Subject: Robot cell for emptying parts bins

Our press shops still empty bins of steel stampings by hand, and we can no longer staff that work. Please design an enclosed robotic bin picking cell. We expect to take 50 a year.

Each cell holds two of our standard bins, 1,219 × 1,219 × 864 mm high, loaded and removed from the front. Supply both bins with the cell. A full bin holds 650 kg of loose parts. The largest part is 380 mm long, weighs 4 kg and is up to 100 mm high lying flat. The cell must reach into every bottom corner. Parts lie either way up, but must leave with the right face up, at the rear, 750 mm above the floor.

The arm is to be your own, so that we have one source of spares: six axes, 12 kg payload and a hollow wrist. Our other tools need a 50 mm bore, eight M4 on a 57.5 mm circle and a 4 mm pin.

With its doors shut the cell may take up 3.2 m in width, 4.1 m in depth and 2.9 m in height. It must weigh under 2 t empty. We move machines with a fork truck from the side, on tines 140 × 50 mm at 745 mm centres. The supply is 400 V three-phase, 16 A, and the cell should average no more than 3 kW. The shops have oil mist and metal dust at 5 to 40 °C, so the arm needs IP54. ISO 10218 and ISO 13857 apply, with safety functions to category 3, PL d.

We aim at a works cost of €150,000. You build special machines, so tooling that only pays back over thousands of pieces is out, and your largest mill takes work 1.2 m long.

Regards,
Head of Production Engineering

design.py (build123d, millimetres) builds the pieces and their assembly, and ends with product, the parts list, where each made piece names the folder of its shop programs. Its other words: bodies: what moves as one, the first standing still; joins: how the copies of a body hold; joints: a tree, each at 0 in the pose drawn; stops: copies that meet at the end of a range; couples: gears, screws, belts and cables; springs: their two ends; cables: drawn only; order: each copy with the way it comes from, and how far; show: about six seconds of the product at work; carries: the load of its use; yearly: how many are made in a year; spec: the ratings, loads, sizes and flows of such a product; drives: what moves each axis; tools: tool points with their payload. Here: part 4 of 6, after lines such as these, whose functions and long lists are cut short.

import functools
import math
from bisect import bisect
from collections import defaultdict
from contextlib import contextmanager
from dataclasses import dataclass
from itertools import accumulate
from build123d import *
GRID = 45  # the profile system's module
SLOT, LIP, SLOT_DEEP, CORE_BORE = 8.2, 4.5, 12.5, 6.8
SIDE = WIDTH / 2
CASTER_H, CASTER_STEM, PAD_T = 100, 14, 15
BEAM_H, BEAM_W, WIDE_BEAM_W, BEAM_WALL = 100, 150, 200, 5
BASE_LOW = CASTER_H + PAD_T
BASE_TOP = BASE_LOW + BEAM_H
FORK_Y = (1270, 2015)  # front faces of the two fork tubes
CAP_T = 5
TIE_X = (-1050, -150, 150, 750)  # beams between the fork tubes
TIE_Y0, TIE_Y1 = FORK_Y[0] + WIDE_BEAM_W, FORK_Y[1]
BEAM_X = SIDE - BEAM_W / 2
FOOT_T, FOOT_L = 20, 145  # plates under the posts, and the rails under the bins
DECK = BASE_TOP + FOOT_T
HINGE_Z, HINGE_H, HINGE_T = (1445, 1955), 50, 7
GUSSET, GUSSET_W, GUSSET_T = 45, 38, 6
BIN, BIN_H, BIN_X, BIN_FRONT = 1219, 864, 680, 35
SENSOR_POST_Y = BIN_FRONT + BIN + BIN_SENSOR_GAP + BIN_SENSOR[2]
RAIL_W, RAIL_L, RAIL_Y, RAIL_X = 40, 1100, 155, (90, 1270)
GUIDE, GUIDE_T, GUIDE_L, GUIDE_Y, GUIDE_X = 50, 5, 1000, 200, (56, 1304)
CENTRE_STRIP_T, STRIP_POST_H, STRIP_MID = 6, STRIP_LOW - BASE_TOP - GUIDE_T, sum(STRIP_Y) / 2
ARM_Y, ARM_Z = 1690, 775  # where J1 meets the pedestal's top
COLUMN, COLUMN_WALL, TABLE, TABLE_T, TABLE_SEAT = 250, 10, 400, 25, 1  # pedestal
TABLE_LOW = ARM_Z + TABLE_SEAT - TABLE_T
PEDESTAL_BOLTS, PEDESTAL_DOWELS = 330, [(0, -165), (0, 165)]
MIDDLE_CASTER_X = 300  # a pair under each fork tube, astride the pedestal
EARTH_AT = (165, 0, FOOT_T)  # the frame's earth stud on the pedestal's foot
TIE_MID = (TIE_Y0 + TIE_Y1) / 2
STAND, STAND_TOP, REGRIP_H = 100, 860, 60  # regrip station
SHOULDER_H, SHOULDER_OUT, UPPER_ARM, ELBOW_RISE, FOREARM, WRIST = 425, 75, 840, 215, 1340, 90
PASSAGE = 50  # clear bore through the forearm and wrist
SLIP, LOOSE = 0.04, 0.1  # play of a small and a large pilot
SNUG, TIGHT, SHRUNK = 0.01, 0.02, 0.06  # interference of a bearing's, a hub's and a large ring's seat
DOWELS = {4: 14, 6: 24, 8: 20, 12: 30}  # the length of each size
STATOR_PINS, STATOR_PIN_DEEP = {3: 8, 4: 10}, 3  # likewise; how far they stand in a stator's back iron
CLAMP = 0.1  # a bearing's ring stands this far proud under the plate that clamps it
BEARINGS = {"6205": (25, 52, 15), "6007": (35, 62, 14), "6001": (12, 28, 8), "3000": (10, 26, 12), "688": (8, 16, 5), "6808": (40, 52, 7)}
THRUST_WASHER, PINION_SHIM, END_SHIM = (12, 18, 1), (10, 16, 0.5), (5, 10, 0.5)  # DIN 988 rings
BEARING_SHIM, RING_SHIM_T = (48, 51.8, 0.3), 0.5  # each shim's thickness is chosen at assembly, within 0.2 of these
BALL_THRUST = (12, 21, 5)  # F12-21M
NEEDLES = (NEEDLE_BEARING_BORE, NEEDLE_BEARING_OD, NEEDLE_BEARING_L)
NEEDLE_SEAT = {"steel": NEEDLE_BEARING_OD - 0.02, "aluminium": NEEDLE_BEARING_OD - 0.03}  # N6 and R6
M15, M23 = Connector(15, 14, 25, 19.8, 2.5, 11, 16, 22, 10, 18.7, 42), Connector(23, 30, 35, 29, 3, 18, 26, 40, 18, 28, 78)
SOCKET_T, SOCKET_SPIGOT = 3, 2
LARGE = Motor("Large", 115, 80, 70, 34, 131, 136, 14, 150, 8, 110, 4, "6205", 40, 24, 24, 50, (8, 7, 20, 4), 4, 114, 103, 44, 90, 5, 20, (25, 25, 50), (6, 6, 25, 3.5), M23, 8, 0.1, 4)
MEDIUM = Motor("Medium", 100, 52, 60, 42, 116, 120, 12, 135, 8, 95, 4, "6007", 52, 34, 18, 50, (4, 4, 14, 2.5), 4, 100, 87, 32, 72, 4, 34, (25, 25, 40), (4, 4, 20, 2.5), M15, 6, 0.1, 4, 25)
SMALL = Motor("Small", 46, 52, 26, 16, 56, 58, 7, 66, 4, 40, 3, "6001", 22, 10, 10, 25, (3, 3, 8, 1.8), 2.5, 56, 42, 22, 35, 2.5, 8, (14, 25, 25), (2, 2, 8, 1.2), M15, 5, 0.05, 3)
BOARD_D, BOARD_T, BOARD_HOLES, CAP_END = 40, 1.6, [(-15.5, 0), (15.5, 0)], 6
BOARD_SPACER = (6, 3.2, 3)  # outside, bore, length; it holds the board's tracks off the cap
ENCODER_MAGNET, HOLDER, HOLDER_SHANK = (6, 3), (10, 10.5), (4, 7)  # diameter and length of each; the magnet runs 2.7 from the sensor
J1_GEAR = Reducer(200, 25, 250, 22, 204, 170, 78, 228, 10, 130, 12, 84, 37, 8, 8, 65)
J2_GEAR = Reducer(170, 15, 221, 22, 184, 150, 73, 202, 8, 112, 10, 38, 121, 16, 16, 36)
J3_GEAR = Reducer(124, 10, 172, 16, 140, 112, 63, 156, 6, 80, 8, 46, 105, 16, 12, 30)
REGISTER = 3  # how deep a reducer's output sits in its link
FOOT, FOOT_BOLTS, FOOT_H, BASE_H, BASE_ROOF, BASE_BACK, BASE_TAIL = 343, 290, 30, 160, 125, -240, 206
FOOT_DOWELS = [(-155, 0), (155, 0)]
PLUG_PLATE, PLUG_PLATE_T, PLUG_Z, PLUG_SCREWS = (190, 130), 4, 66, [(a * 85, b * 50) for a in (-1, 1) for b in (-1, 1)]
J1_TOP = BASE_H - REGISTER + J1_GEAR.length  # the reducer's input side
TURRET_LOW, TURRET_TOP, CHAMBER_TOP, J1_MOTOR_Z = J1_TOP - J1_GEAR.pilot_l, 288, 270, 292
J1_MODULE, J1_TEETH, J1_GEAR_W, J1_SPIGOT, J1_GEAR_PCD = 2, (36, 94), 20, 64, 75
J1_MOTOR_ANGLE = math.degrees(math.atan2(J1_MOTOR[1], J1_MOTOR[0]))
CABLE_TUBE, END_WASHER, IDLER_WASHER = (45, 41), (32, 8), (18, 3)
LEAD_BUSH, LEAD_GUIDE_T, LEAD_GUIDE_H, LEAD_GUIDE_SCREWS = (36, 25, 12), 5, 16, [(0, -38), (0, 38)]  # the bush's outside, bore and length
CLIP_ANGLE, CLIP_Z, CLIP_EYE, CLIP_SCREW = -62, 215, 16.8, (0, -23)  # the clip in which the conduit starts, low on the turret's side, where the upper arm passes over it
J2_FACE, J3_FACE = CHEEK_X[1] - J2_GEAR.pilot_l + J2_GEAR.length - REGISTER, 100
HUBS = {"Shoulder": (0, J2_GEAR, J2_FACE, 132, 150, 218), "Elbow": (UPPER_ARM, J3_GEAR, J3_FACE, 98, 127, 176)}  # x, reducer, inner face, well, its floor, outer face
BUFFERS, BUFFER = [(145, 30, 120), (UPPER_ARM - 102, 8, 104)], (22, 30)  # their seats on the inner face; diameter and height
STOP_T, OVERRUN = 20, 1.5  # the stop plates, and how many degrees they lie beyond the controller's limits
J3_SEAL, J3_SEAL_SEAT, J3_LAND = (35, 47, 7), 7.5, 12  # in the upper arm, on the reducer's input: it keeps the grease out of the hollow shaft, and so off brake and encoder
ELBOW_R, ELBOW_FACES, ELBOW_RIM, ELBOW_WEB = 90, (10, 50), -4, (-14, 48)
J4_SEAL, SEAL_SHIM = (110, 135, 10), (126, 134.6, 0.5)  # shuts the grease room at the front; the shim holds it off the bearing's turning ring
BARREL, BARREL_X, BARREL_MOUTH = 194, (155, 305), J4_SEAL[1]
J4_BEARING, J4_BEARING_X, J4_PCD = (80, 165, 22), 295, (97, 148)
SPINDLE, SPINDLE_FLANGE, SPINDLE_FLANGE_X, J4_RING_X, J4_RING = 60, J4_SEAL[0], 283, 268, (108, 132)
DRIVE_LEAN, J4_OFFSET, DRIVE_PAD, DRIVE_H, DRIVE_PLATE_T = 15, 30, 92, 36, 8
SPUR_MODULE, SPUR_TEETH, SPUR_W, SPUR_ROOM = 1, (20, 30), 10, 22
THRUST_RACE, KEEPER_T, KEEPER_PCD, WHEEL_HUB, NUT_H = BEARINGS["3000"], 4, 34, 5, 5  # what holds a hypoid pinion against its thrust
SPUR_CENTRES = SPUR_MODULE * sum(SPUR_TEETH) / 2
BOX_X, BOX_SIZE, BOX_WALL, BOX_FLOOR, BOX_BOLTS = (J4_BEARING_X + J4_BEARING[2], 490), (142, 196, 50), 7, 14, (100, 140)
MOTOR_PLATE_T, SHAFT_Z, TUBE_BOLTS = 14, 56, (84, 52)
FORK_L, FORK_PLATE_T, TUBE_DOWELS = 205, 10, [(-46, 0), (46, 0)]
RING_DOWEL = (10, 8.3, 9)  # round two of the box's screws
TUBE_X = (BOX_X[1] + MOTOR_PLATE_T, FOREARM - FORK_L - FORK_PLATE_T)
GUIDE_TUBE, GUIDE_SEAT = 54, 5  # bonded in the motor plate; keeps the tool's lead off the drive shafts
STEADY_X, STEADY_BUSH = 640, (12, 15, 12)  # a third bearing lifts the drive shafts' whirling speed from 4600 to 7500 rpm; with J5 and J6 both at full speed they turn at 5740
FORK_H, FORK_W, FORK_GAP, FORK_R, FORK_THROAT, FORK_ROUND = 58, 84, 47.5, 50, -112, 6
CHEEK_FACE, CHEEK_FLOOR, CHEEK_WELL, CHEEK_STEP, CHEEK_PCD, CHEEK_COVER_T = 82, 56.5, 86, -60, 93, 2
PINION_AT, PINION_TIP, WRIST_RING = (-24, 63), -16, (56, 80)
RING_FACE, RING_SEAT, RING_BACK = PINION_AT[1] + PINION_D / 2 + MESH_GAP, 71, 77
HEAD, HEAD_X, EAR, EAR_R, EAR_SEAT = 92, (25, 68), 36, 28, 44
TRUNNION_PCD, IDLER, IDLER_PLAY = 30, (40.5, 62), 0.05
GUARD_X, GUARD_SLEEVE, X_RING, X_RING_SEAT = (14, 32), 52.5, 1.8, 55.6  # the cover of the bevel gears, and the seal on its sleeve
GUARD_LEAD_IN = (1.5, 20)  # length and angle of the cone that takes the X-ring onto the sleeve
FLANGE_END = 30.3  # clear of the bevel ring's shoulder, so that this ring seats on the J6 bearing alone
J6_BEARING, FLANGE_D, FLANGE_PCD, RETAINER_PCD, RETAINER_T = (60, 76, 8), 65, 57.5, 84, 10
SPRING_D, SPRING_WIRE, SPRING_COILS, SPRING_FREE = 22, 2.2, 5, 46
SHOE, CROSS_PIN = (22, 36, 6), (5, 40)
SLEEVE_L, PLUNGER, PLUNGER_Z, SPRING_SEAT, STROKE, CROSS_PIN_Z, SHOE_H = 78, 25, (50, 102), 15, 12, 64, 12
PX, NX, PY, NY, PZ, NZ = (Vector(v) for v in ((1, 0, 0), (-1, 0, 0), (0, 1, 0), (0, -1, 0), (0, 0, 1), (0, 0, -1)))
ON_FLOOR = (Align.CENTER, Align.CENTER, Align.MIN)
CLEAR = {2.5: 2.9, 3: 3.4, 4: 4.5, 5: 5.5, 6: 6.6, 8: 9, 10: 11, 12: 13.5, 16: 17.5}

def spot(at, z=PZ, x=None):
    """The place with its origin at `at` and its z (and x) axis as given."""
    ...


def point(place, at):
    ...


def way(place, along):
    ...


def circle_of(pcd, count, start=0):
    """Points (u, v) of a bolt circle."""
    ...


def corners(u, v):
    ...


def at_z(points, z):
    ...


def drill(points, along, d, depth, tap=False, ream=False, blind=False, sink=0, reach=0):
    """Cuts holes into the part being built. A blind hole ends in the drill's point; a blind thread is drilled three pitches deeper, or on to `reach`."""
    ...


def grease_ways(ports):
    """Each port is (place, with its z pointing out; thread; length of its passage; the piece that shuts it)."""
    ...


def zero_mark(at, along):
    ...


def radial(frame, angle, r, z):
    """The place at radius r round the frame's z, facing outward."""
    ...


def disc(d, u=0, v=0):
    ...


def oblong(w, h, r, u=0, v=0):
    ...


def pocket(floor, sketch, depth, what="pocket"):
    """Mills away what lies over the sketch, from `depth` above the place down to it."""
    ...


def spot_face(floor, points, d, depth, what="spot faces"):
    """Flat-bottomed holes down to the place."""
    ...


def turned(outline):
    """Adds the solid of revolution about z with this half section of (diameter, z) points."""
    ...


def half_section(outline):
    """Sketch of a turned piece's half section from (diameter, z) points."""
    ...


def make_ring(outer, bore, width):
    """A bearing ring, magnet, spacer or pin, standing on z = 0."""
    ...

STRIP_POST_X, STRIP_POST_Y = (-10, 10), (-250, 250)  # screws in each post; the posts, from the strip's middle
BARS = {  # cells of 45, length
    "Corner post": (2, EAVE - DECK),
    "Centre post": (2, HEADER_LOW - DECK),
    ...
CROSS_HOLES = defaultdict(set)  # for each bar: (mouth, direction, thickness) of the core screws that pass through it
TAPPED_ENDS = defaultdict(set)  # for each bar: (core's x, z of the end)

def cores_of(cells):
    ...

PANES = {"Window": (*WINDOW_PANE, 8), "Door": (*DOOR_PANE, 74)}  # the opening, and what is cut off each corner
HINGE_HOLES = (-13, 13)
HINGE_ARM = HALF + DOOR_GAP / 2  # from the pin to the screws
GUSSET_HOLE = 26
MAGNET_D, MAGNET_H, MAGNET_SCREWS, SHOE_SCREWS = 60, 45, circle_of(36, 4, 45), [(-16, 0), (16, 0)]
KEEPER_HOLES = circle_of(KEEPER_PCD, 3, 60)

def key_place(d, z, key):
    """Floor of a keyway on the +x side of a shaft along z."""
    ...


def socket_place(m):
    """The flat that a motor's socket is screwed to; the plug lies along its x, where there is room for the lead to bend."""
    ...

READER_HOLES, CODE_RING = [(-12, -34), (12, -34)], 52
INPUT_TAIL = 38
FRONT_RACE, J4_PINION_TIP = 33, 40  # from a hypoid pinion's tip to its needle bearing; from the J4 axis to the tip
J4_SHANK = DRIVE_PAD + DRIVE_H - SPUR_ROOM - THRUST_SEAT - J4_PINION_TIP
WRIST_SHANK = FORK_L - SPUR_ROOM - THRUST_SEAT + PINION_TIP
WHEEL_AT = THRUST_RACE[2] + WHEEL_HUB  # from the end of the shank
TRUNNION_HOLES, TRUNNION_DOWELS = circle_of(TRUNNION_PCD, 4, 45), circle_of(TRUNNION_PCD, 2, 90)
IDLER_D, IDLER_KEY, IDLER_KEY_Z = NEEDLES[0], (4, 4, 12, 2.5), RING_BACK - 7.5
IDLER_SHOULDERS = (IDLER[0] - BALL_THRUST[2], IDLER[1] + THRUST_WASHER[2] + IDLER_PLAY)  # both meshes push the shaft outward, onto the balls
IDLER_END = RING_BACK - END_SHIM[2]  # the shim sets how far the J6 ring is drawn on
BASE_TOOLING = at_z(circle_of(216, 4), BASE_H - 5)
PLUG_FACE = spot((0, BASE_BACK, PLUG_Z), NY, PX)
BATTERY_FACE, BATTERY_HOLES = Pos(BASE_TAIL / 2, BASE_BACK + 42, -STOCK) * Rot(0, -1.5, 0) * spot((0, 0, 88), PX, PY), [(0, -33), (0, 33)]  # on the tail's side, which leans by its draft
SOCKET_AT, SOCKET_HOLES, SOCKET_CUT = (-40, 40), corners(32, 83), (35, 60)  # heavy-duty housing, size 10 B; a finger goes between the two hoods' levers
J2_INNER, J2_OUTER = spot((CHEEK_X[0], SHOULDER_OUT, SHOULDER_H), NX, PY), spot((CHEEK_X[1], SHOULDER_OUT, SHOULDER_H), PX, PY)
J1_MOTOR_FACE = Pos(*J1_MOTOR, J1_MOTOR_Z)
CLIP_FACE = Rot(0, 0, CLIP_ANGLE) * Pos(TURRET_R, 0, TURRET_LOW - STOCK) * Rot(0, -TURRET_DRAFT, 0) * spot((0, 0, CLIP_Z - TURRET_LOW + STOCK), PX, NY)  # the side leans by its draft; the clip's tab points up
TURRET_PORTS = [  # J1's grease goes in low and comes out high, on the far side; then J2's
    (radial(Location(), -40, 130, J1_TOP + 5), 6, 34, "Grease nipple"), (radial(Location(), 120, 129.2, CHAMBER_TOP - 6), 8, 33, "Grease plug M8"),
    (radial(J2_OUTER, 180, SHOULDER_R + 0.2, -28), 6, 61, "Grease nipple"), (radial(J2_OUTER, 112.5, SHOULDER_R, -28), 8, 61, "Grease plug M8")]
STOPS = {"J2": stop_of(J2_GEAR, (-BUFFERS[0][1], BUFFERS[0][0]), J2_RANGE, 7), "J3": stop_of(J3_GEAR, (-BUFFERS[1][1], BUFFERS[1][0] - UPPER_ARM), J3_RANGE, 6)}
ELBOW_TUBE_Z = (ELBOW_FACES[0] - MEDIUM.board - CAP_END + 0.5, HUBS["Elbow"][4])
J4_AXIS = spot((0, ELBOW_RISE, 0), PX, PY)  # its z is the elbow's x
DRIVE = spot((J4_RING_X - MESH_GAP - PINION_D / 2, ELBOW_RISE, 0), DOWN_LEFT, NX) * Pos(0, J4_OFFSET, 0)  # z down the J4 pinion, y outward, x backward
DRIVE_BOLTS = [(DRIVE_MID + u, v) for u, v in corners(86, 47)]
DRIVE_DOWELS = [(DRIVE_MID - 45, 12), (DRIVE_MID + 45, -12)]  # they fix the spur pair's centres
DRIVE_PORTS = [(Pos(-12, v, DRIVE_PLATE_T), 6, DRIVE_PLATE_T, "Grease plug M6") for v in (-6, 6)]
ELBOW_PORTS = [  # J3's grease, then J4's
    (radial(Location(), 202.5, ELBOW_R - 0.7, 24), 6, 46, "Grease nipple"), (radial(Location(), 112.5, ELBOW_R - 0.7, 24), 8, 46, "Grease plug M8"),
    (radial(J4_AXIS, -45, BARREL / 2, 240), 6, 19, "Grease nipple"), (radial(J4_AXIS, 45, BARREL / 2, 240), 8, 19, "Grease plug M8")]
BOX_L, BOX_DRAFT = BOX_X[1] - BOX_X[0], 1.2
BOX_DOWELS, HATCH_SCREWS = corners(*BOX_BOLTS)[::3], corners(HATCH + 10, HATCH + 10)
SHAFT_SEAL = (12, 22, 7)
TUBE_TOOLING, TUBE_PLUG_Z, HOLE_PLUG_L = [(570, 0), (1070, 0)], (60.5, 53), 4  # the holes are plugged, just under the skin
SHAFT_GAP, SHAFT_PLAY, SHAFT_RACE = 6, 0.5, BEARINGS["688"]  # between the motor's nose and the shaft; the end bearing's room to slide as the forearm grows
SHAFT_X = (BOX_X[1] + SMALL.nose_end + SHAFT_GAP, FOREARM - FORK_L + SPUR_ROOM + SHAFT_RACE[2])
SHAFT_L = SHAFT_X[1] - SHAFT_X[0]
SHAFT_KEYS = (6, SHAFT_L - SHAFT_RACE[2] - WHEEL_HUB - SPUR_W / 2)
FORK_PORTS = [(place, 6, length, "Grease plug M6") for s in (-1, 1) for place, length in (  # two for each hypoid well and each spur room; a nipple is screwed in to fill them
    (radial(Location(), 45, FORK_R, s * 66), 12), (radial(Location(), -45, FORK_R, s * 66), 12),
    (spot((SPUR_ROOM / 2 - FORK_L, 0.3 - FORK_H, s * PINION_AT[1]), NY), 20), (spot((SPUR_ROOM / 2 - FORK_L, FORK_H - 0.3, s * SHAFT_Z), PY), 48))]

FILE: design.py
def make_cheek_cover():
    with BuildPart() as cover:
        Cylinder(FORK_R, CHEEK_COVER_T, align=ON_FLOOR)
        drill(at_z(circle_of(CHEEK_PCD, 4), CHEEK_COVER_T), NZ, CLEAR[3], CHEEK_COVER_T)
    return cover.part


J6_AXIS = spot((0, 0, 0), PX, PY)
GUARD_SCREWS = corners(78, 40)
HEAD_PORTS = [(radial(J6_AXIS, angle, HEAD / 2, 46), 6, 13, "Grease plug M6") for angle in (0, 180)]


def make_wrist_head():
    x0, x1, seat = HEAD_X[0], HEAD_X[1] - CLAMP, HEAD_X[1] - J6_BEARING[2]
    with BuildPart() as head:
        extrude(J6_AXIS * Pos(0, 0, -EAR_R - 1) * oblong(HEAD, HEAD, 20), x1 + EAR_R + 1, dir=PX)
        pocket(J6_AXIS * Pos(0, 0, seat), disc(J6_BEARING[1]), x1 - seat, "bearing seat")
        pocket(J6_AXIS * Pos(0, 0, x0 - 1), disc(72), seat - x0 + 1, "bore")
        pocket(spot((x0, 0, 0), NX, PY), oblong(HEAD + 24, 2 * EAR, 11), x0 + EAR_R + 1, "between the ears")
        for s in (-1, 1):
            out = spot((0, 0, 0), PZ * s, PX)
            ear = oblong(120, 2 * EAR_R, EAR_R, 60 - EAR_R)
            waste = oblong(90, HEAD + 40, 7, x0 - 45) - ear
            waste = waste.faces()[0].fillet_2d(6.5, [v for v in waste.vertices() if abs(v.X - x0) < 1e-4 and abs(abs(v.Y) - EAR_R) < 1e-4])
            pocket(out * Pos(0, 0, EAR - 1), waste, HEAD / 2 - EAR + 1, "round the ear")
            pocket(out * Pos(0, 0, EAR_SEAT), disc(40), HEAD / 2 - EAR_SEAT, "trunnion seat")
            drill([(u, v, s * EAR_SEAT) for u, v in TRUNNION_HOLES], PZ * -s, 4, EAR_SEAT - EAR, tap=True)
        drill([(0, 0, EAR_SEAT)], NZ, BALL_THRUST[1] + 1, EAR_SEAT - EAR)
        drill(at_z(TRUNNION_DOWELS, -EAR_SEAT), PZ, 4, EAR_SEAT - EAR, ream=True)
        drill([(x1, u, v) for u, v in circle_of(RETAINER_PCD, 4, 45)], NX, 4, 10, tap=True, blind=True)
        drill([(x0, u, v) for u, v in GUARD_SCREWS], PX, 3, 8, tap=True, blind=True)
        grease_ways(HEAD_PORTS)
        zero_mark((FORK_R + 5, 0, HEAD / 2), NZ)
    return head.part


TRUNNION_PILOT, TRUNNION_SEAT, RACE_LOW = 40 - SLIP, BEARINGS["6808"][0] + SNUG, CHEEK_FLOOR - BEARINGS["6808"][2]
TRUNNION = [(39, EAR_SEAT), (TRUNNION_PILOT, EAR_SEAT + 0.5), (TRUNNION_PILOT, RACE_LOW), (TRUNNION_SEAT, RACE_LOW), (TRUNNION_SEAT, CHEEK_FLOOR), (43.5, CHEEK_FLOOR)]


def make_drive_trunnion():
    with BuildPart() as trunnion:
        turned([(0, EAR_SEAT), *TRUNNION, (43.5, RING_SEAT), (16, RING_SEAT), (16, RING_SEAT + 3.5), (15, RING_SEAT + 4), (0, RING_SEAT + 4)])
        drill(at_z(TRUNNION_HOLES, RING_SEAT), NZ, CLEAR[4], RING_SEAT - EAR_SEAT)
        drill(at_z(TRUNNION_DOWELS, RING_SEAT), NZ, 4, RING_SEAT - EAR_SEAT, ream=True)
    return trunnion.part


def make_idler_trunnion():
    (low, high), bore = IDLER, NEEDLE_SEAT["steel"]
    with BuildPart() as trunnion:  # carries the bevel pinion's needle bearings
        turned([(bore + 0.6, low), (19.4, low), (20, low + 0.3), (20, EAR_SEAT), *TRUNNION, (43.5, high), (bore + 0.6, high), (bore, high - 0.3), (bore, low + 0.3)])
        drill(at_z(TRUNNION_HOLES, high), NZ, CLEAR[4], high - EAR_SEAT)
    return trunnion.part


GUARD_CUP, GUARD_HALF = 54, EAR - 0.05


def guard_outline():
    return oblong(HEAD - 2, 2 * GUARD_HALF, 8)


def make_gear_guard():
    """Shuts the bevel gears' grease room: bedded on the head and its ears, a plate before the ring, a cup round the pinion and a sleeve for the ring's seal."""
    (back, front), face, low, r = GUARD_X, HEAD_X[0], PASSAGE / 2 + 0.1, GUARD_CUP / 2
    lead, angle = GUARD_LEAD_IN
    tip = GUARD_SLEEVE - 2 * lead * math.tan(math.radians(angle))
    waste = oblong(70, HEAD + 40, 7, back - 35) - oblong(120, GUARD_CUP, r, 60 - r)
    waste = waste.faces()[0].fillet_2d(6.5, [v for v in waste.vertices() if abs(v.X - back) < 1e-4 and abs(abs(v.Y) - r) < 1e-4])
    with BuildPart() as guard:
        extrude(J6_AXIS * Pos(0, 0, -r - 1) * guard_outline(), front + r + 1, dir=PX)
        pocket(J6_AXIS * Pos(0, 0, face), oblong(HEAD + 24, HEAD + 6, 11) - disc(GUARD_SLEEVE), front - face, "round the sleeve")
        revolve(J6_AXIS * half_section([(tip, front), (GUARD_SLEEVE, front - lead), (GUARD_SLEEVE + 2, front - lead), (GUARD_SLEEVE + 2, front)]), Axis.X, mode=Mode.SUBTRACT)
        pocket(J6_AXIS * Pos(0, 0, back + 2.5), disc(73) - disc(GUARD_SLEEVE), face - back - 2.5, "room of the ring")
        pocket(J6_AXIS * Pos(0, 0, back + 2.5), oblong(30, 16, 4.5, 0, -GUARD_HALF), face - back - 2.5, "square run-out against the ear")
        pocket(J6_AXIS * Pos(0, 0, back - 1), disc(PASSAGE), front - back + 1, "passage")
        pocket(Pos(0, 0, low - 1), waste, GUARD_HALF - low + 1, "round the cup")
        pocket(Pos(0, 0, low + 1.4), oblong(90, GUARD_CUP - 5, r - 2.5, 47.5 - r), GUARD_HALF - low - 1.4, "room of the pinion")
        pocket(spot((back, 0, 0), NX, PY), oblong(HEAD + 24, 80, 11, 0, 40 - low), back + r + 2, "under the cup")
        drill([(face, u, v) for u, v in GUARD_SCREWS], NX, CLEAR[3], face - back + 1)
    return guard.part


FLANGE_SEAT = J6_BEARING[0] + SNUG


def make_tool_flange():
    seat, recess, floor = FLANGE_SEAT, GUARD_SLEEVE + 0.5, GUARD_X[1] + 0.5  # the guard's lead-in lies in the recess, past the X-ring's gland
    with BuildPart() as flange:  # 50 bore, eight M4 and a 4 mm pin hole
        turned([(PASSAGE, floor), (recess, floor), (recess, FLANGE_END), (J6_BEARING[0] - 1, FLANGE_END), (seat, FLANGE_END + 0.5), (seat, HEAD_X[1]),
                (FLANGE_D, HEAD_X[1]), (FLANGE_D, WRIST - 0.5), (FLANGE_D - 1, WRIST), (PASSAGE + 1, WRIST), (PASSAGE, WRIST - 0.5)])
        drill(at_z(circle_of(FLANGE_PCD, 8, 22.5), WRIST), NZ, 4, 10, tap=True, blind=True)
        drill([(FLANGE_PCD / 2, 0, WRIST)], NZ, 4, 6, ream=True, blind=True)
    return flange.part


def make_retainer():
    with BuildPart() as retainer:
        turned([(70, 0), (HEAD + 1, 0), (HEAD + 1, RETAINER_T - 1), (HEAD - 1, RETAINER_T), (75.6, RETAINER_T), (75, RETAINER_T - 0.3), (75, RETAINER_T - 6), (70, RETAINER_T - 6)])
        drill(at_z(circle_of(RETAINER_PCD, 4, 45), RETAINER_T), NZ, CLEAR[4], RETAINER_T)
        zero_mark((RETAINER_PCD / 2, 0, RETAINER_T), NZ)  # for the flange's pin hole
    return retainer.part


# ---------------------------------------------------------------- gripper
def make_gripper_sleeve():
    spigot, bore, slot = PASSAGE - SLIP, PLUNGER, CROSS_PIN[0] + LOOSE
    with BuildPart() as sleeve:
        turned([(12, -3), (spigot - 1, -3), (spigot, -2.5), (spigot, 0), (68, 0), (68, 7), (40, 7), (40, SLEEVE_L - 1), (38, SLEEVE_L), (bore + 1, SLEEVE_L), (bore, SLEEVE_L - 0.5), (bore, SPRING_SEAT), (12, SPRING_SEAT)])
        for s in (-1, 1):
            pocket(spot((s * 11, 0, CROSS_PIN_Z - STROKE / 2), PX * s, PZ), oblong(STROKE + slot, slot, slot / 2), 9, "slot of the cross pin")
        drill(at_z(circle_of(FLANGE_PCD, 8, 22.5), 0), PZ, CLEAR[4], 7)
        drill([(FLANGE_PCD / 2, 0, 0)], PZ, 4.1, 7)
    return sleeve.part


TOOL_SOCKET_Z = (-30, 9)


def make_tool_socket():
    """In the sleeve's bore, with the plug of the arm's lead in it; the magnet's lead goes on inside spring and plunger."""
    plug, end = TOOL_SOCKET_Z
    with BuildPart() as socket:
        revolve(half_section([(0, plug), (7, plug), (10, plug + 8), (10, -5), (15, -5), (15, -3), (12 - SLIP, -3), (12 - SLIP, end), (0, end)]), Axis.Z)
    return socket.part


def make_plunger():
    z0, z1 = PLUNGER_Z
    with BuildPart() as plunger:
        turned([(14.5, z0), (PLUNGER - 1.05, z0), (PLUNGER - 0.05, z0 + 0.5), (PLUNGER - 0.05, z1 - 6), (46, z1 - 6), (46, z1), (14.5, z1)])
        drill(at_z(MAGNET_SCREWS, z1), NZ, CLEAR[4], 6)
        drill([(PLUNGER / 2, 0, CROSS_PIN_Z)], NX, CROSS_PIN[0] - SNUG, PLUNGER, ream=True)  # under size, so that the pin stays in
    return plunger.part


def make_pole_shoe():
    with BuildPart() as shoe:
        extrude(oblong(*SHOE), SHOE_H, dir=PZ)
        spot_face(Pos(0, 0, SHOE_H - 6), [(0, 0)], 10, 6, "counterbore")
        drill([(0, 0, 0)], PZ, CLEAR[5], SHOE_H - 6)
    return shoe.part


def make_gripper_spring():
    return make_ring(SPRING_D, SPRING_D - 2 * SPRING_WIRE, PLUNGER_Z[0] - SPRING_SEAT)

# ---------------------------------------------------------------- putting it together
# Each copy is placed where it goes in, so that this also gives the order of assembly.
PLACES, WHERE, BODIES, JOINS, ORDER = defaultdict(list), {}, defaultdict(list), [], []
NUTS = defaultdict(list)  # the slot nuts that each bar takes before it goes in
benches, bodies = [ORDER], ["cell"]


def copy_of(piece, place, body=None):
    PLACES[piece].append(place)
    name = f"{piece}-{len(PLACES[piece])}"
    WHERE[name] = place
    BODIES[body or bodies[-1]].append(name)
    return name


def put(names, come, travel):
    benches[-1].append({"put": list(names), "from": [round(c, 6) for c in Vector(come)], "travel": travel})


def fit(piece, place, come=PZ, travel=300, body=None, **joins):
    """Places one copy and puts it in from that side. weld=, press=, glue= or rests= name what it is joined to."""
    name = copy_of(piece, place, body)
    put([name], come, travel)
    for how, others in joins.items():
        JOINS.extend([name, other, how] for other in ([others] if isinstance(others, str) else others))
    return name


@contextmanager
def bench(name):
    """What is fitted inside is built aside, and brought in later as "@name"."""
    benches.append([])
    yield
    ORDER.append({"group": name, "steps": benches.pop()})


@contextmanager
def moving(body):
    bodies.append(body)
    yield
    bodies.pop()


def screws(size, place, points, out=PZ, kind="Cap", singly=False, clear=5):
    """Screws whose heads bear at these points of a place and face `out`."""
    out = way(place, out)
    names = [copy_of(f"{kind} screw M{size[0]}x{size[1]}", spot(point(place, p), out)) for p in points]
    for some in [[n] for n in names] if singly else [names]:
        put(some, out, size[1] + clear)
    return names


def rivet_nuts(d, *seats):
    """Sets a rivet nut at each (place, tube)."""
    nuts = [copy_of(f"Rivet nut M{d}", place) for place, tube in seats]
    put(nuts, way(seats[0][0], PZ), 20)
    JOINS.extend([nut, tube, "press"] for nut, (place, tube) in zip(nuts, seats))  # folded behind the wall


def dowels(d, place, points, deep, piece, body=None):
    """Presses pins `deep` into the piece that lies under z = 0 of the place."""
    for u, v in points:
        fit(f"Dowel {d}", place * Pos(u, v, -deep), way(place, PZ), DOWELS[d] + 5, body, press=piece)


def shut(ports, at):
    """Screws in a piece's grease nipples and plugs."""
    for place, d, length, piece in ports:
        fit(piece, at * place, way(at * place, PZ), 12)


def slot_screws(grip, place, points, bars, clear=5):
    """M6 screws through `grip` of metal lying on z = 0 of the place, into slot nuts of these bars (one bar, or one for each point)."""
    for (u, v), name in zip(points, [bars] * len(points) if isinstance(bars, str) else bars):
        NUTS[name].append(copy_of("Slot nut", spot(point(place, (u, v, -LIP)), way(place, PZ), way(WHERE[name], PZ))))
    length = min(n for n in (12, 14, 16, 18, 20, 25) if n >= grip + LIP + 5)
    screws((6, length), place, at_z(points, grip), kind="Button", clear=clear)


def bar(piece, start, along, wide, come=PZ, travel=300):
    """A length of profile from `start`, with its cells side by side toward `wide`."""
    return fit(piece, spot(start, along, wide), come, travel)


def butt(rail, post, cores=(0, -1)):
    """Screws through the post into the rail's cores, at the end where the two meet."""
    rail_piece, post_piece = rail.rpartition("-")[0], post.rpartition("-")[0]
    cells, length = BARS[rail_piece]
    into = WHERE[post].inverse() * WHERE[rail]
    end = min((0, length), key=lambda z: math.hypot(*tuple(point(into, (0, 0, z)))[:2]))
    inward = PZ if end == 0 else NZ
    along = way(into, inward)
    thick = BARS[post_piece][0] * GRID if abs(along.X) > 0.5 else GRID
    xs = sorted({cores_of(cells)[k] for k in cores})
    for x in xs:
        TAPPED_ENDS[rail_piece].add((x, end))
        mouth = point(into, (x, 0, end)) - along * thick
        CROSS_HOLES[post_piece].add((tuple(round(c, 3) + 0 for c in mouth), tuple(round(c) for c in along), thick))
    screws((8, 50), WHERE[rail], [Vector(x, 0, end) - inward * (GRID - SLOT_DEEP) for x in xs], -inward)
    benches[-1][-1]["travel"] += thick - GRID + SLOT_DEEP


def foot(piece, size, place, post, hand=1):
    """A foot plate, screwed under its post; gives the places of its bolts."""
    fit(piece, place, NZ, 30)
    heads = [(hand * u, v, 0) for u, v in size[2]]
    for head in heads:
        TAPPED_ENDS[post.rpartition("-")[0]].add((round(point(WHERE[post].inverse() * place, head).X, 3) + 0, 0))
    screws((8, 40), place, heads, NZ, "Sunk")
    return [point(place, p) for p in at_z(size[3], FOOT_T)]


def gusset(corner, a, b, along_a, along_b=None):
    """A bracket in the corner between two bars that run from it toward a and b. Without the second bar, its nut waits on the screw."""
    fit("Gusset", spot(corner, a.cross(b), a), (a + b).normalized(), 60)
    slot_screws(GUSSET_T, spot(Vector(corner) + a * GUSSET_HOLE, b), [(0, 0)], along_a)
    place = spot(Vector(corner) + b * GUSSET_HOLE, a, b)
    if along_b:
        slot_screws(GUSSET_T, place, [(0, 0)], along_b)
    else:
        screws((6, 16), place, [(0, 0, GUSSET_T)], kind="Button")
        fit("Slot nut", place * Pos(0, 0, -LIP), -a, 15)


def device(piece, place, holes, on, grip=6):
    name = fit(piece, place, way(place, PZ), 60)
    slot_screws(grip, place, holes, on, clear=60)
    return name


def glaze(kind, place):
    """Puts the rubber trim round a pane, as the group that it names."""
    name = f"{kind} pane {len(PLACES[f'{kind} pane'])}"
    with bench(name):
        pane = fit(f"{kind} pane", place)
        for k in range(4):
            edge = place * Rot(0, 0, 90 * k) * Pos(0, PANES[kind][1 - k % 2] / 2, 0)
            fit(f"{kind} {('rail', 'stile')[k % 2]} trim", edge, way(edge, PY), 15, clamp=pane)
    return [f"@{name}"]


def hinge(pin, out, fixed_way, post, stile, door, skin=0):
    place = spot(pin, out, fixed_way)
    put([copy_of("Hinge frame leaf", place), copy_of("Hinge door leaf", place, door)], out, 30)
    slot_screws(HINGE_T + skin, place * Pos(0, 0, -skin), [(HINGE_ARM, y) for y in HINGE_HOLES], post)
    with moving(door):
        slot_screws(HINGE_T, place, [(-HINGE_ARM, y) for y in HINGE_HOLES], stile)


HANDS = {-1: "Left", 1: "Right"}
WORLD = Location()
BEAM_Z = BASE_LOW + BEAM_H / 2

# Base: one weldment (MIG) with the regrip stand, drilled after welding. With both bins full and J2 at its peak, no caster bears more than 660 kg.
forks = [fit("Front fork tube", spot((-SIDE, FORK_Y[0] + WIDE_BEAM_W / 2, BEAM_Z), PX, PY))]
ties = {x: fit("Cabinet beam" if x == TIE_X[-1] else "Tie beam", spot((x, TIE_Y1, BEAM_Z), NY, PX), PY, weld=forks[0]) for x in (-BEAM_X, *TIE_X, BEAM_X)}
forks.append(fit("Rear fork tube", spot((-SIDE, FORK_Y[1] + WIDE_BEAM_W / 2, BEAM_Z), PX, PY), PY, weld=list(ties.values())))
beams, caster_spots = {}, []
for x in (-BEAM_X, 0, BEAM_X):
    beams[x] = fit("Side beam" if x else "Centre beam", spot((x, FORK_Y[0], BEAM_Z), NY, PX), NY, weld=forks[0])
    fit("Side cap" if x else "Centre cap", spot((x, CAP_T, BEAM_Z), NY, PX), NY, 30, weld=beams[x])
for x, y, beam in [*((x, 85, beams[x]) for x in beams), *((x, 1930, ties[x]) for x in (-BEAM_X, BEAM_X)), *((s * MIDDLE_CASTER_X, y + WIDE_BEAM_W / 2, tube) for y, tube in zip(FORK_Y, forks) for s in HANDS)]:
    fit("Caster pad", Pos(x, y, CASTER_H), NZ, 30, weld=beam)
    caster_spots.append((x, y))
rails = defaultdict(list)
for s in HANDS:
    for rail_x, guide_x, beam, back in zip(RAIL_X, GUIDE_X, (beams[0], beams[s * BEAM_X]), (-s, s)):
        rails[s].append(fit("Bin rail", spot((s * rail_x, RAIL_Y, BASE_TOP + FOOT_T / 2), PY, PX), PZ, 40, weld=beam))
        fit("Bin stop", Pos(s * rail_x, RAIL_Y + RAIL_L + FOOT_T / 2, BASE_TOP), PZ, 80, weld=[beam, rails[s][-1]])
        fit("Bin guide", spot((s * guide_x, GUIDE_Y + GUIDE_L * (back > 0), BASE_TOP), PY * -back, PX * back), PZ, 80, weld=beam)
    fit("Sensor post", Pos(s * BIN_X, SENSOR_POST_Y + FOOT_T / 2, BASE_TOP), PZ, 80, weld=forks[0])
    fit("Toe plate", Pos(s * (BEAM_X + (WIDE_BEAM_W - BEAM_W) / 2) / 2, 30, BASE_LOW), NY, 60, weld=[beams[0], beams[s * BEAM_X]])
for v in STRIP_POST_Y:
    fit("Strip post", Pos(0, STRIP_MID + v, BASE_TOP + GUIDE_T), PZ, 80, weld=["Bin guide-1", "Bin guide-3"])  # the two inner guides
pad = fit("Pedestal pad", Pos(0, ARM_Y, BASE_TOP), weld=[ties[x] for x in TIE_X[1:3]])
stand = fit("Stand", Pos(TIE_X[0], TIE_MID, BASE_TOP), weld=ties[TIE_X[0]])
fit("Stand plate", Pos(TIE_X[0], TIE_MID, STAND_TOP - PAD_T), weld=stand)
put([copy_of("Caster", Pos(x, y, CASTER_H)) for x, y in caster_spots], NZ, 20)

# Pedestal: a weldment of its own, which fits an ordinary mill.
PEDESTAL_AT = Pos(0, ARM_Y, DECK - TABLE_SEAT)
with bench("Pedestal"):
    column_foot = fit("Column foot", PEDESTAL_AT)
    column = fit("Column", PEDESTAL_AT * Pos(0, 0, FOOT_T), weld=column_foot)
    table = fit("Arm table", Pos(0, ARM_Y, TABLE_LOW), weld=column)
dowels(12, Pos(0, ARM_Y, DECK), PEDESTAL_DOWELS, 14, pad)
put(["@Pedestal"], PZ, 100)
screws((16, 35), PEDESTAL_AT, at_z(corners(PEDESTAL_BOLTS, PEDESTAL_BOLTS), FOOT_T))
earth_at = PEDESTAL_AT * Pos(EARTH_AT)
fit("Earth lug", earth_at, PZ, 20)
screws((8, 16), earth_at, [(0, 0, 2)], clear=25)

# The arm. Its screws and nuts go in with threadlocker; the faces round its grease rooms, and the J3 motor's nose and key, with liquid gasket.
CONNECTORS = {M23: "Large motor", M15: "Motor"}
UNITS, SEALS, KEYS = {}, {}, {}  # what each axis's motor is made of; the sizes of the seals and keys in use


def bearing(size, place, body, come, travel, shaft=None, housing=None):
    """Both rings: the inner turns with `body` and is pressed on `shaft`; the outer is pressed into `housing`, or else slides in its seat."""
    inner, outer = copy_of(f"Bearing {size} inner ring", place, body[0]), copy_of(f"Bearing {size} outer ring", place, body[1])
    put([inner, outer], way(place, come), travel)
    JOINS.extend([a, b, "press"] for a, b in ((inner, shaft), (outer, housing)) if b)
    return inner, outer


def needle_bearing(place, come, travel, housing):
    cup, needles = copy_of("Needle bearing cup", place), copy_of("Needle bearing needles", place)
    put([cup, needles], come, travel)
    JOINS.append([cup, housing, "press"])


def seal(size, place, come, housing, travel=20):
    piece = "Seal {}x{}x{}".format(*size)
    SEALS[piece] = size
    return fit(piece, place, way(place, come), travel, press=housing)


def key(size, d, z, shaft_at, shaft, body=None):
    piece, place = "Key {}x{}x{}".format(*size), shaft_at * key_place(d, z, size)
    KEYS[piece] = size
    return fit(piece, place, way(place, PZ), 10, body, press=shaft)


def meshing(place, other, teeth=0):
    """The place turned about its z, so that a tooth points at the other gear, or a gap if `teeth` is given."""
    toward = point(place.inverse(), other.position)
    return place * Rot(0, 0, math.degrees(math.atan2(toward.Y, toward.X)) + (180 / teeth if teeth else 0))


def motor(axis, m, place, nose, turned_to=None, aim=0):
    """Builds an axis's motor on the bench, with `nose` (piece, place) keyed on its shaft and its socket turned by `aim`."""
    host, rotor, spin, back = bodies[-1], f"{axis} rotor", turned_to or place, way(place, PZ)
    with bench(f"{axis} rotor"), moving(rotor):
        shaft = fit(f"{m.name} motor shaft", spin)
        magnets = fit(f"{m.name} rotor", spin * Pos(0, 0, m.wall + 3 + 0.15 * m.stack), back, 200, glue=shaft)
    with bench(f"{axis} encoder"):
        fit(f"{m.name} motor cap", place)
        if m.bore:
            reader = place * Pos(0, 0, m.board - 8)
            fit("Ring reader", reader, -back, 60)
            screws((3, 12), reader, at_z(READER_HOLES, 0), NZ)
        else:
            board = place * spot((0, 0, m.board - BOARD_SPACER[2]), NZ, PX)
            put([copy_of("Board spacer", board * Pos(u, v, -BOARD_SPACER[2])) for u, v in BOARD_HOLES], -back, 70)
            fit("Encoder board", board, -back, 70)
            screws((3, 10), board, at_z(BOARD_HOLES, BOARD_T))
        socket = place * socket_place(m) * Rot(0, 0, aim)
        fit(f"{CONNECTORS[m.socket]} socket", socket, way(socket, PZ), 10)
        screws((m.socket.screw, 8), socket, at_z(m.socket.screws, SOCKET_T), clear=25)
    with bench(f"{axis} motor"):
        housing = fit(f"{m.name} motor housing", place)
        bearing(m.bearing, place * Pos(0, 0, m.wall - m.race_w), (rotor, host), PZ, 130, shaft, housing)
        stator = fit(f"{m.name} stator", place * Pos(0, 0, m.wall + 3), back, 100, press=housing)  # the housing is heated, and shrinks on
        fit(f"Stator pin {m.pin}", place * spot((m.stator / 2 - STATOR_PIN_DEEP, 0, m.pin_z), PX), way(place, PX), 15, press=housing)
        put([f"@{axis} rotor"], back, 180)
        bearing(m.bearing, place * Pos(0, 0, m.end - 4), (rotor, host), PZ, 80, shaft)
        fit(f"{m.name} wave washer", place * Pos(0, 0, m.end - 4 + m.race_w), back, 80)
        shield = fit(f"{m.name} motor shield", place, back, 80)
        fit(f"Lead sleeve {m.lead_hole}", place * spot((0, m.lead_y, m.shield), NZ), back, 20, press=shield)
        key(m.brake_key, m.tail, m.brake_key_z, spin, shaft, rotor)
        put([copy_of(f"{m.name} brake disc", spin * Pos(0, 0, m.shield), rotor), copy_of(f"{m.name} brake", place * Pos(0, 0, m.shield))], back, 60)
        screws((m.brake_screw, m.lengths[2]), place, at_z(m.brake_screws, m.tail_end - m.brake_screw - 0.5))
        tail = spin * Pos(0, 0, m.tail_end)
        if m.bore:
            fit("Code ring", tail * Pos(0, 0, 5), back, 15, rotor, glue=shaft)
        else:
            holder = fit("Magnet holder", tail, back, 15, rotor, press=shaft)
            fit("Encoder magnet", tail * Pos(0, 0, HOLDER[1] - ENCODER_MAGNET[1]), back, 15, rotor, glue=holder)
        put([f"@{axis} encoder"], back, 70)
        screws((m.tie, m.lengths[1]), place, at_z(m.ties, m.cap_rim))
        seal((m.journal, m.seal, 7), place * spot((0, 0, m.wall - m.race_w - 0.5), NZ), PZ, housing, 70)  # its lip faces out, toward the gear's grease
        key(m.key, m.nose, m.key_z, spin, shaft, rotor)
        on_nose = fit(nose[0], spin * nose[1], -back, 40, rotor, press=shaft)  # warmed, and slid on
        with moving(rotor):
            end = spin * spot((0, 0, -m.nose_end), NZ, PX)
            if axis == "J1":
                fit("Pinion end washer", end, -back, 10)
                screws((8, 20), end, [(0, 0, END_WASHER[1])], kind="Sunk")
            if axis == "J2":
                screws((8, 50), end, [(0, 0, INPUT_TAIL)])
    UNITS[axis] = dict(by=[stator, magnets], nose=on_nose, place=place, plug=socket * spot((m.socket.mouth - m.socket.engaged, 0, m.socket.rise), PX), body=host, motor=m)


def plug_in(axis, *then):
    """Screws a lead's plug onto its motor's socket; `then` is its further way out."""
    unit = UNITS[axis]
    c, place = unit["motor"].socket, unit["plug"]
    path = [way(place, PZ) * (c.engaged + 2), *then]
    benches[-1].append({"put": [copy_of(f"{CONNECTORS[c]} plug", place, unit["body"])], "path": [[round(v, 4) for v in move] for move in path]})


def mount_motor(axis, m, travel=115):
    place = UNITS[axis]["place"]
    put([f"@{axis} motor"], way(place, PZ), travel)
    screws((m.bolt, m.lengths[0]), place, at_z(m.bolts, m.flange_t))


def reducer(axis, r, place, output_body, length):
    """A reducer's case with its output and dowel, its stop plate, and the screws through the case's flange."""
    output, flange, held = copy_of(f"{axis} reducer output", place, output_body), r.pilot_l + r.flange_t, STOPS[axis][4]
    put([copy_of(f"{axis} reducer case", place), output], way(place, PZ), 80)
    screws((r.case_screw, length), place, at_z([hole for hole in r.case_holes if hole not in held], flange))
    fit(f"{axis} stop plate", place * Pos(0, 0, flange), way(place, PZ), 40)
    screws((r.case_screw, length + STOP_T), place, at_z(held, flange + STOP_T))
    dowels(8, place * Pos(0, 0, r.length), [(r.dowel, 0)], DOWELS[8] / 2, output, output_body)


def hypoid_pinion(axis, tip, shank, seat):
    """A shim sets the pinion's depth; keeper and nut clamp the rings of its thrust bearing."""
    body, host, back, end = f"{axis} pinion", bodies[-1], way(tip, PZ), tip * Pos(0, 0, shank)
    needle_bearing(tip * Pos(0, 0, FRONT_RACE), back, shank + 10, seat)
    with bench(body), moving(body):
        pinion = fit(f"{axis} hypoid pinion", tip)
        fit("Pinion shim", end * Pos(0, 0, -PINION_SHIM[2]), back, 40)
        bearing("3000", end, (body, host), PZ, 40, pinion)
    put([f"@{body}"], back, shank + 40)
    fit("Keeper", end * Pos(0, 0, THRUST_RACE[2]), back, 30)
    screws((3, 10), end, at_z(KEEPER_HOLES, THRUST_RACE[2] + KEEPER_T), kind="Sunk")
    with moving(body):
        key(SMALL.key, 10, shank + WHEEL_AT + SPUR_W / 2, tip, pinion)
        UNITS[body] = dict(place=tip, wheel=fit("Spur wheel", end * Pos(0, 0, WHEEL_AT), back, 30, press=pinion))
        fit("Lock nut", end * Pos(0, 0, WHEEL_AT + SPUR_W), back, 10)


def hole_plugs(casting, *places):
    """Closes the tooling holes that lead into a casting; each place is a plug's outer end, with z pointing in."""
    for place in places:
        fit("Hole plug", place, way(place, NZ), 6, glue=casting)


FOOT_AT = Pos(0, ARM_Y, ARM_Z)
ARM_AT = FOOT_AT * spot((0, SHOULDER_OUT, SHOULDER_H), PX, PZ)
ELBOW_AT = FOOT_AT * spot((0, SHOULDER_OUT, SHOULDER_H + UPPER_ARM), PX, PY)
ROLL_AT, DRIVE_AT = ELBOW_AT * J4_AXIS, ELBOW_AT * DRIVE
WRIST_AT = ELBOW_AT * Pos(FOREARM, ELBOW_RISE, 0)
NOSE_AT = WRIST_AT * J6_AXIS
TOOL_AT = NOSE_AT * Pos(0, 0, WRIST)
J1_AT = FOOT_AT * spot((0, 0, J1_TOP), NZ, PX)
J1_CASE_AT = FOOT_AT * Rot(0, 0, J1_MOTOR_ANGLE) * spot((0, 0, J1_TOP), NZ, PX)
CENTRE_GEAR_AT = FOOT_AT * Rot(0, 0, J1_MOTOR_ANGLE) * Pos(0, 0, J1_TOP + 8)
PLUG_AT = FOOT_AT * PLUG_FACE

# J1: the turret is geared up on the bench and takes the base from below.
with bench("J1 reducer"):
    put([copy_of("J1 reducer case", J1_CASE_AT, "turret"), copy_of("J1 reducer output", J1_AT), copy_of("J1 reducer input", J1_CASE_AT, "J1 input")], PZ, 100)
    dowels(8, J1_AT * Pos(0, 0, J1_GEAR.length), [(J1_GEAR.dowel, 0)], DOWELS[8] / 2, "J1 reducer output-1")
    with moving("J1 input"):
        fit("Centre gear", CENTRE_GEAR_AT, PZ, 30)
        screws((5, 30), CENTRE_GEAR_AT, at_z(circle_of(J1_GEAR_PCD, 6), J1_GEAR_W))
with bench("Arm base"):
    with moving("turret"):
        turret = fit("Turret", FOOT_AT)
        shut(TURRET_PORTS, FOOT_AT)
        seal((CABLE_TUBE[0], 62, 8), FOOT_AT * spot((0, 0, CHAMBER_TOP + 8), NZ), PZ, turret, 80)  # its lip faces the grease; a fitting cone takes it over the cable tube's end
        put(["@J1 reducer"], NZ, 80)
        screws((10, 40), J1_CASE_AT, at_z(J1_GEAR.case_holes, J1_GEAR.pilot_l + J1_GEAR.flange_t))
    with bench("Plugged base"):
        base = fit("Arm base", FOOT_AT)
        hole_plugs(base, *(FOOT_AT * spot(at, NZ) * Pos(0, 0, 0.5) for at in BASE_TOOLING))
    put(["@Plugged base"], NZ, 30)
    screws((12, 55), FOOT_AT, at_z(J1_GEAR.hub_holes, BASE_ROOF), NZ)
    fit("Cable tube", FOOT_AT, NZ, 300, press=base)
dowels(12, FOOT_AT, FOOT_DOWELS, 18, table)
put(["@Arm base"], PZ, 100)
screws((16, 50), FOOT_AT, at_z(corners(FOOT_BOLTS, FOOT_BOLTS), FOOT_H), singly=True)
fit("Plug plate", PLUG_AT, NY, 30)

screws((5, 12), PLUG_AT, at_z(PLUG_SCREWS, PLUG_PLATE_T))
BASE_PLUGS = [PLUG_AT * Pos(u, 0, PLUG_PLATE_T) for u in SOCKET_AT]
for place in BASE_PLUGS:
    fit("Base socket", place, NY, 30)
    screws((4, 8), place, at_z(SOCKET_HOLES, 4))
    fit("Base plug", place, NY, 30)
BATTERY_AT = FOOT_AT * BATTERY_FACE
fit("Battery box", BATTERY_AT, way(BATTERY_AT, PZ), 30)
screws((4, 12), BATTERY_AT, at_z(BATTERY_HOLES, 4))

# J2 and the upper arm.
J2_AT = FOOT_AT * J2_OUTER * Pos(0, 0, -J2_GEAR.pilot_l)
with moving("turret"):
    place = FOOT_AT * Pos(0, 0, TURRET_TOP)
    lead_guide = fit("Lead guide", place, PZ, 30)
    screws((5, 12), place, at_z(LEAD_GUIDE_SCREWS, LEAD_GUIDE_T))
    fit("Lead bush", place * Pos(0, 0, LEAD_GUIDE_H - LEAD_BUSH[2]), PZ, 20, press=lead_guide)
    place = FOOT_AT * J1_MOTOR_FACE * Rot(0, 0, 180)
    motor("J1", LARGE, place, ("Turret pinion", Pos(0, 0, -LARGE.nose_end)), meshing(place, FOOT_AT, J1_TEETH[0]))
    mount_motor("J1", LARGE)
    place = FOOT_AT * CLIP_FACE
    fit("Conduit clip", place, way(place, PZ), 40)
    screws((6, 10), place, at_z([CLIP_SCREW], 2), kind="Button")
    reducer("J2", J2_GEAR, J2_AT, "upper arm", 35)
    motor("J2", LARGE, FOOT_AT * J2_INNER * Rot(0, 0, -90), ("J2 reducer input", Location()))
    mount_motor("J2", LARGE)
with moving("upper arm"):
    with bench("Upper arm"):
        upper_arm = fit("Upper arm", ARM_AT)
        put([copy_of("Buffer", ARM_AT * spot(seat, NZ)) for seat in BUFFERS], NX, 20)
        seal(J3_SEAL, ARM_AT * spot((UPPER_ARM, 0, J3_FACE + REGISTER + J3_SEAL_SEAT), NZ), PZ, upper_arm)
    put(["@Upper arm"], PX, 50)
    screws((10, 40), ARM_AT, at_z(J2_GEAR.hub_holes, HUBS["Shoulder"][4]))

# J3 and J4: the elbow is built on the bench.
J3_AT = ELBOW_AT * Pos(0, 0, ELBOW_FACES[1] - J3_GEAR.pilot_l)
J4_HOLES = circle_of(J4_PCD[0], 10, 18)
with moving("elbow"):
    motor("J3", MEDIUM, ELBOW_AT * spot((0, 0, ELBOW_FACES[0]), NZ, PX), ("J3 reducer input", Location()))
    tip, place = DRIVE_AT * Pos(0, 0, J4_PINION_TIP), DRIVE_AT * Pos(SPUR_CENTRES, 0, DRIVE_PAD + DRIVE_H + DRIVE_PLATE_T)
    motor("J4", SMALL, place, ("Spur pinion", Pos(0, 0, -SMALL.nose_end)), meshing(place, tip, SPUR_TEETH[0]), -90)
    with bench("J4 drive"):
        housing, lid_at = fit("Drive housing", DRIVE_AT), DRIVE_AT * Pos(0, 0, DRIVE_PAD + DRIVE_H)
        hypoid_pinion("J4", meshing(tip, place), J4_SHANK, housing)
        dowels(4, lid_at, DRIVE_DOWELS, 9, housing)
        fit("Drive plate", lid_at, way(DRIVE_AT, PZ), 20)
        shut(DRIVE_PORTS, lid_at)
        mount_motor("J4", SMALL, 30)
    with bench("Spindle"), moving("forearm"):
        fit("Spindle", ROLL_AT)
        put([copy_of("J4 bearing inner ring", ROLL_AT * Pos(0, 0, J4_BEARING_X)), copy_of("J4 bearing outer ring", ROLL_AT * Pos(0, 0, J4_BEARING_X), "elbow")], PY, 30)
        with moving("elbow"):  # the seal lies between bearing and ring gear; the bearing's screws press it into the barrel
            place = ROLL_AT * spot((0, 0, J4_BEARING_X), NZ)
            fit("Seal shim", place, NY, 150)
            seal(J4_SEAL, place * Pos(0, 0, SEAL_SHIM[2]), PZ, "Elbow-1", 150)
        fit("Ring shim", ROLL_AT * Pos(0, 0, SPINDLE_FLANGE_X), NY, 140)
        fit("J4 hypoid ring", ROLL_AT, NY, 140)
        screws((5, 30), ROLL_AT, at_z(J4_HOLES, SPINDLE_FLANGE_X - 8), NZ)
    with bench("Elbow"):
        elbow = fit("Elbow", ELBOW_AT)
        shut(ELBOW_PORTS, ELBOW_AT)
        reducer("J3", J3_GEAR, J3_AT, "upper arm", 25)
        mount_motor("J3", MEDIUM)
        fit("Tube bush", UNITS["J3"]["place"] * Pos(0, 0, MEDIUM.board + CAP_END), NX, 15, press="Medium motor cap-1")
        put(["@Spindle"], PY, 170)
        screws((5, 25), ROLL_AT, at_z(circle_of(J4_PCD[1], 10, 18), BOX_X[0] - 6))
        seal((SPINDLE, 80, 8), ROLL_AT * Pos(0, 0, BARREL_X[0] + 3), NZ, elbow)
        put(["@J4 drive"], way(DRIVE_AT, PZ), 70)
        screws((5, 50), DRIVE_AT, at_z(DRIVE_BOLTS, DRIVE_PAD + DRIVE_H + DRIVE_PLATE_T))
    put(["@Elbow"], NX, 50)
with moving("upper arm"):
    screws((8, 40), ARM_AT * Pos(UPPER_ARM, 0, 0), at_z(J3_GEAR.hub_holes, HUBS["Elbow"][4]))
    with bench("Elbow tube"):
        tube = fit("Elbow tube", ELBOW_AT * Pos(0, 0, ELBOW_TUBE_Z[0]))
        fit("Tube seat", ELBOW_AT * Pos(0, 0, ELBOW_TUBE_Z[1]), PX, 20, press=[tube, upper_arm])
    put(["@Elbow tube"], PX, 330)

# Forearm and wrist: the left shaft drives J5, the right one J6. Unplugged through the hatch, the forearm comes off its box by four screws, and each motor off its plate and shaft by four more.
BOX_AT, PLATE_AT = ROLL_AT * spot((0, 0, BOX_X[1]), NZ, PX), ROLL_AT * Pos(0, 0, BOX_X[1])
TUBE_AT = ELBOW_AT * spot((0, ELBOW_RISE, 0), PY, PX)
WRIST_SIDES = {"J5": -1, "J6": 1}
CHEEKS = {axis: WRIST_AT * spot((0, 0, 0), PZ * s, PX) for axis, s in WRIST_SIDES.items()}
with moving("forearm"):
    box = fit("Motor box", BOX_AT, PY, 30)
    screws((5, 25), BOX_AT, at_z(J4_HOLES, BOX_L - BOX_FLOOR), NZ)
    for u, v in BOX_DOWELS:
        fit("Ring dowel", BOX_AT * Pos(u, v, 0.5 - RING_DOWEL[2] / 2), PY, 15, press=box)
    shafts, pinion_tips = {}, {}
    for axis, s in WRIST_SIDES.items():
        place, tip = ELBOW_AT * spot((BOX_X[1], ELBOW_RISE, s * SHAFT_Z), NX, PY * s), WRIST_AT * spot((PINION_TIP, PINION_AT[0], s * PINION_AT[1]), NX, PY)
        spin = meshing(place, tip, SPUR_TEETH[0])
        motor(axis, SMALL, place, ("Coupling", Pos(0, 0, SMALL.nose_l - SMALL.nose_end) * Rot(180, 0, 0)), spin)
        place = spin * Pos(0, 0, BOX_X[1] - SHAFT_X[0]) * Rot(180, 0, 0)
        with bench(f"{axis} shaft"), moving(f"{axis} rotor"):
            shaft = fit("Drive shaft", place)
            key(SMALL.key, 10, SHAFT_KEYS[0], place, shaft)
        shafts[axis], pinion_tips[axis] = (shaft, place), meshing(tip, place)
    with bench("Guide tube"):
        place = ROLL_AT * spot((0, 0, STEADY_X), PZ, PY)
        guide = fit("Guide tube", ROLL_AT * Pos(0, 0, TUBE_X[0] - GUIDE_SEAT))
        steady = fit("Steady", place, NY, 170, glue=guide)
        for s in (-1, 1):
            fit("Steady bush", place * Pos(s * SHAFT_Z, 0, 0), PY, 15, press=steady)
    with bench("Wrist drive"):
        motor_plate = fit("Motor plate", PLATE_AT)
        JOINS.append([guide, motor_plate, "glue"])
        for axis in WRIST_SIDES:
            mount_motor(axis, SMALL, 50)
            put([f"@{axis} shaft"], PY, 20)
        put(["@Guide tube"], PY, 670)
    with bench("Forearm"):
        forearm = fit("Forearm", TUBE_AT)
        hole_plugs(forearm, *(TUBE_AT * spot((x, y, s * z), NZ * s) for (x, y), z in zip(TUBE_TOOLING, TUBE_PLUG_Z) for s in (-1, 1)))
        for x, out, deep in zip(TUBE_X, (NZ, PZ), (14, (DOWELS[6] - FORK_PLATE_T) / 2)):
            dowels(6, ROLL_AT * spot((0, 0, x), out, PX), TUBE_DOWELS, deep, forearm)
        put(["@Wrist drive"], NY, 670)
        screws((8, 30), PLATE_AT, at_z(corners(*TUBE_BOLTS), 0), NZ)
        place = ROLL_AT * Pos(0, 0, TUBE_X[1])
        with bench("Fork plate"):
            fork_plate = fit("Fork plate", place)
            for s in (-1, 1):
                seal(SHAFT_SEAL, place * Pos(0, s * SHAFT_Z, FORK_PLATE_T - SHAFT_SEAL[2]), PZ, fork_plate)
        put(["@Fork plate"], PY, 50)
        for axis, (shaft, place) in shafts.items():
            key(SMALL.key, 10, SHAFT_KEYS[1], place, shaft, f"{axis} rotor")
            UNITS[axis]["nose"] = fit("Spur pinion", place * Pos(0, 0, SHAFT_KEYS[1] - SPUR_W / 2), PY, 30, f"{axis} rotor", press=shaft)
            bearing("688", place * Pos(0, 0, SHAFT_L - SHAFT_RACE[2]), (f"{axis} rotor", "forearm"), PZ, 10, shaft)
    put(["@Forearm"], PY, 140)
    screws((8, 35), PLATE_AT, at_z(corners(*BOX_BOLTS), MOTOR_PLATE_T), singly=True)
    with bench("Fork"):
        fork = fit("Wrist fork", WRIST_AT)
        shut(FORK_PORTS, WRIST_AT)
        for place in CHEEKS.values():  # together these set the bearings' preload, and their difference the J5 mesh
            fit("Bearing shim", place * Pos(0, 0, RACE_LOW - BEARING_SHIM[2]), way(place, PZ), 40)
        races = {axis: bearing("6808", place * Pos(0, 0, RACE_LOW), ("wrist", "forearm"), PZ, 40)[0] for axis, place in CHEEKS.items()}
        for axis, tip in pinion_tips.items():
            hypoid_pinion(axis, tip, WRIST_SHANK, fork)
    put(["@Fork"], PY, 35)
    screws((8, 120), WRIST_AT, [(FORK_THROAT, u, v) for u, v in corners(*TUBE_BOLTS)], PX)
with moving("wrist"):
    with bench("Idler"):
        idler = fit("Idler trunnion", CHEEKS["J6"])
        for z, come in ((IDLER[0] + 0.5, NX), (IDLER[1] - 0.5 - NEEDLES[2], PX)):
            needle_bearing(CHEEKS["J6"] * Pos(0, 0, z), come, 12, idler)
    with bench("Head"):
        head = fit("Wrist head", WRIST_AT)
        shut(HEAD_PORTS, WRIST_AT)
    put(["@Head"], PY, 120)
    trunnion = fit("Drive trunnion", CHEEKS["J5"], NX, 50, press=races["J5"])  # both trunnions are chilled in dry ice and slid in, so no force passes the balls
    fit("J5 hypoid ring", CHEEKS["J5"], NX, 20)
    for u, v in TRUNNION_DOWELS:
        fit("Trunnion dowel", CHEEKS["J5"] * Pos(u, v, RING_BACK - 40), NX, 45, press=trunnion)
    screws((4, 40), CHEEKS["J5"], at_z(TRUNNION_HOLES, RING_BACK))
    put(["@Idler"], PX, 50)
    JOINS.append([idler, races["J6"], "press"])
    screws((4, 25), CHEEKS["J6"], at_z(TRUNNION_HOLES, IDLER[1]))
    with moving("J6 bevel"):
        with bench("Bevel pinion"):
            bevel = fit("Bevel pinion", CHEEKS["J6"])
            place = CHEEKS["J6"] * Pos(0, 0, IDLER_SHOULDERS[0])
            put([copy_of("Thrust bearing shaft washer", place), copy_of("Thrust bearing housing washer", place, "wrist")], PX, 45)
            JOINS.append(["Thrust bearing shaft washer-1", bevel, "press"])
        benches[-1].append({"put": ["@Bevel pinion"], "path": [[-42, 0, 0], [0, 0, 100]]})
        fit("Thrust washer", CHEEKS["J6"] * Pos(0, 0, IDLER_SHOULDERS[1] - THRUST_WASHER[2]), PX, 25)
        key(IDLER_KEY, IDLER_D, IDLER_KEY_Z, CHEEKS["J6"], bevel)
        fit("J6 hypoid ring", CHEEKS["J6"], PX, 25, press=bevel)
        fit("End shim", CHEEKS["J6"] * Pos(0, 0, IDLER_END), PX, 10)
        fit("Idler end washer", CHEEKS["J6"] * Pos(0, 0, RING_BACK), PX, 10)
        screws((4, 10), CHEEKS["J6"], [(0, 0, RING_BACK + IDLER_WASHER[1])], kind="Sunk")
    with bench("Flange"), moving("flange"):
        flange = fit("Tool flange", NOSE_AT)
        place = NOSE_AT * Pos(0, 0, HEAD_X[1] - J6_BEARING[2])
        put([copy_of("J6 bearing inner ring", place), copy_of("J6 bearing outer ring", place, "wrist")], NY, 45)
        JOINS.append(["J6 bearing inner ring-1", flange, "press"])
        with bench("Bevel ring"):
            fit("Bevel ring", NOSE_AT, press=flange)
            fit("X-ring", NOSE_AT * Pos(0, 0, 28.2), PY, 40)
        put(["@Bevel ring"], NY, 45)
    put(["@Flange"], PY, 60)
    place = NOSE_AT * Pos(0, 0, HEAD_X[1])
    retainer = fit("Retainer", place, PY, 30)
    screws((4, 18), place, at_z(circle_of(RETAINER_PCD, 4, 45), RETAINER_T))
    seal((FLANGE_D, 75, 6), place * Pos(0, 0, RETAINER_T) * Rot(180, 0, 0), NZ, retainer, 25)
    benches[-1].append({"put": [copy_of("Gear guard", WRIST_AT)], "path": [[0, -60, 0], [0, 0, 120]]})
    screws((3, 16), WRIST_AT, [(GUARD_X[0], u, v) for u, v in GUARD_SCREWS], NX)

# Gripper: the magnet rides on a sprung plunger.
TOOL_L = PLUNGER_Z[1] + MAGNET_H + SHOE_H
with bench("Magnet"), moving("plunger"):
    plunger, place = fit("Plunger", TOOL_AT), TOOL_AT * Pos(0, 0, PLUNGER_Z[1])
    fit("Magnet", place, PY, 20)
    screws((4, 14), place, at_z(MAGNET_SCREWS, -6), NZ)
    for u, v in SHOE_SCREWS:
        fit("Pole shoe", place * Pos(u, v, MAGNET_H), PY, 20)
    screws((5, 14), place, at_z(SHOE_SCREWS, MAGNET_H + SHOE_H - 6))
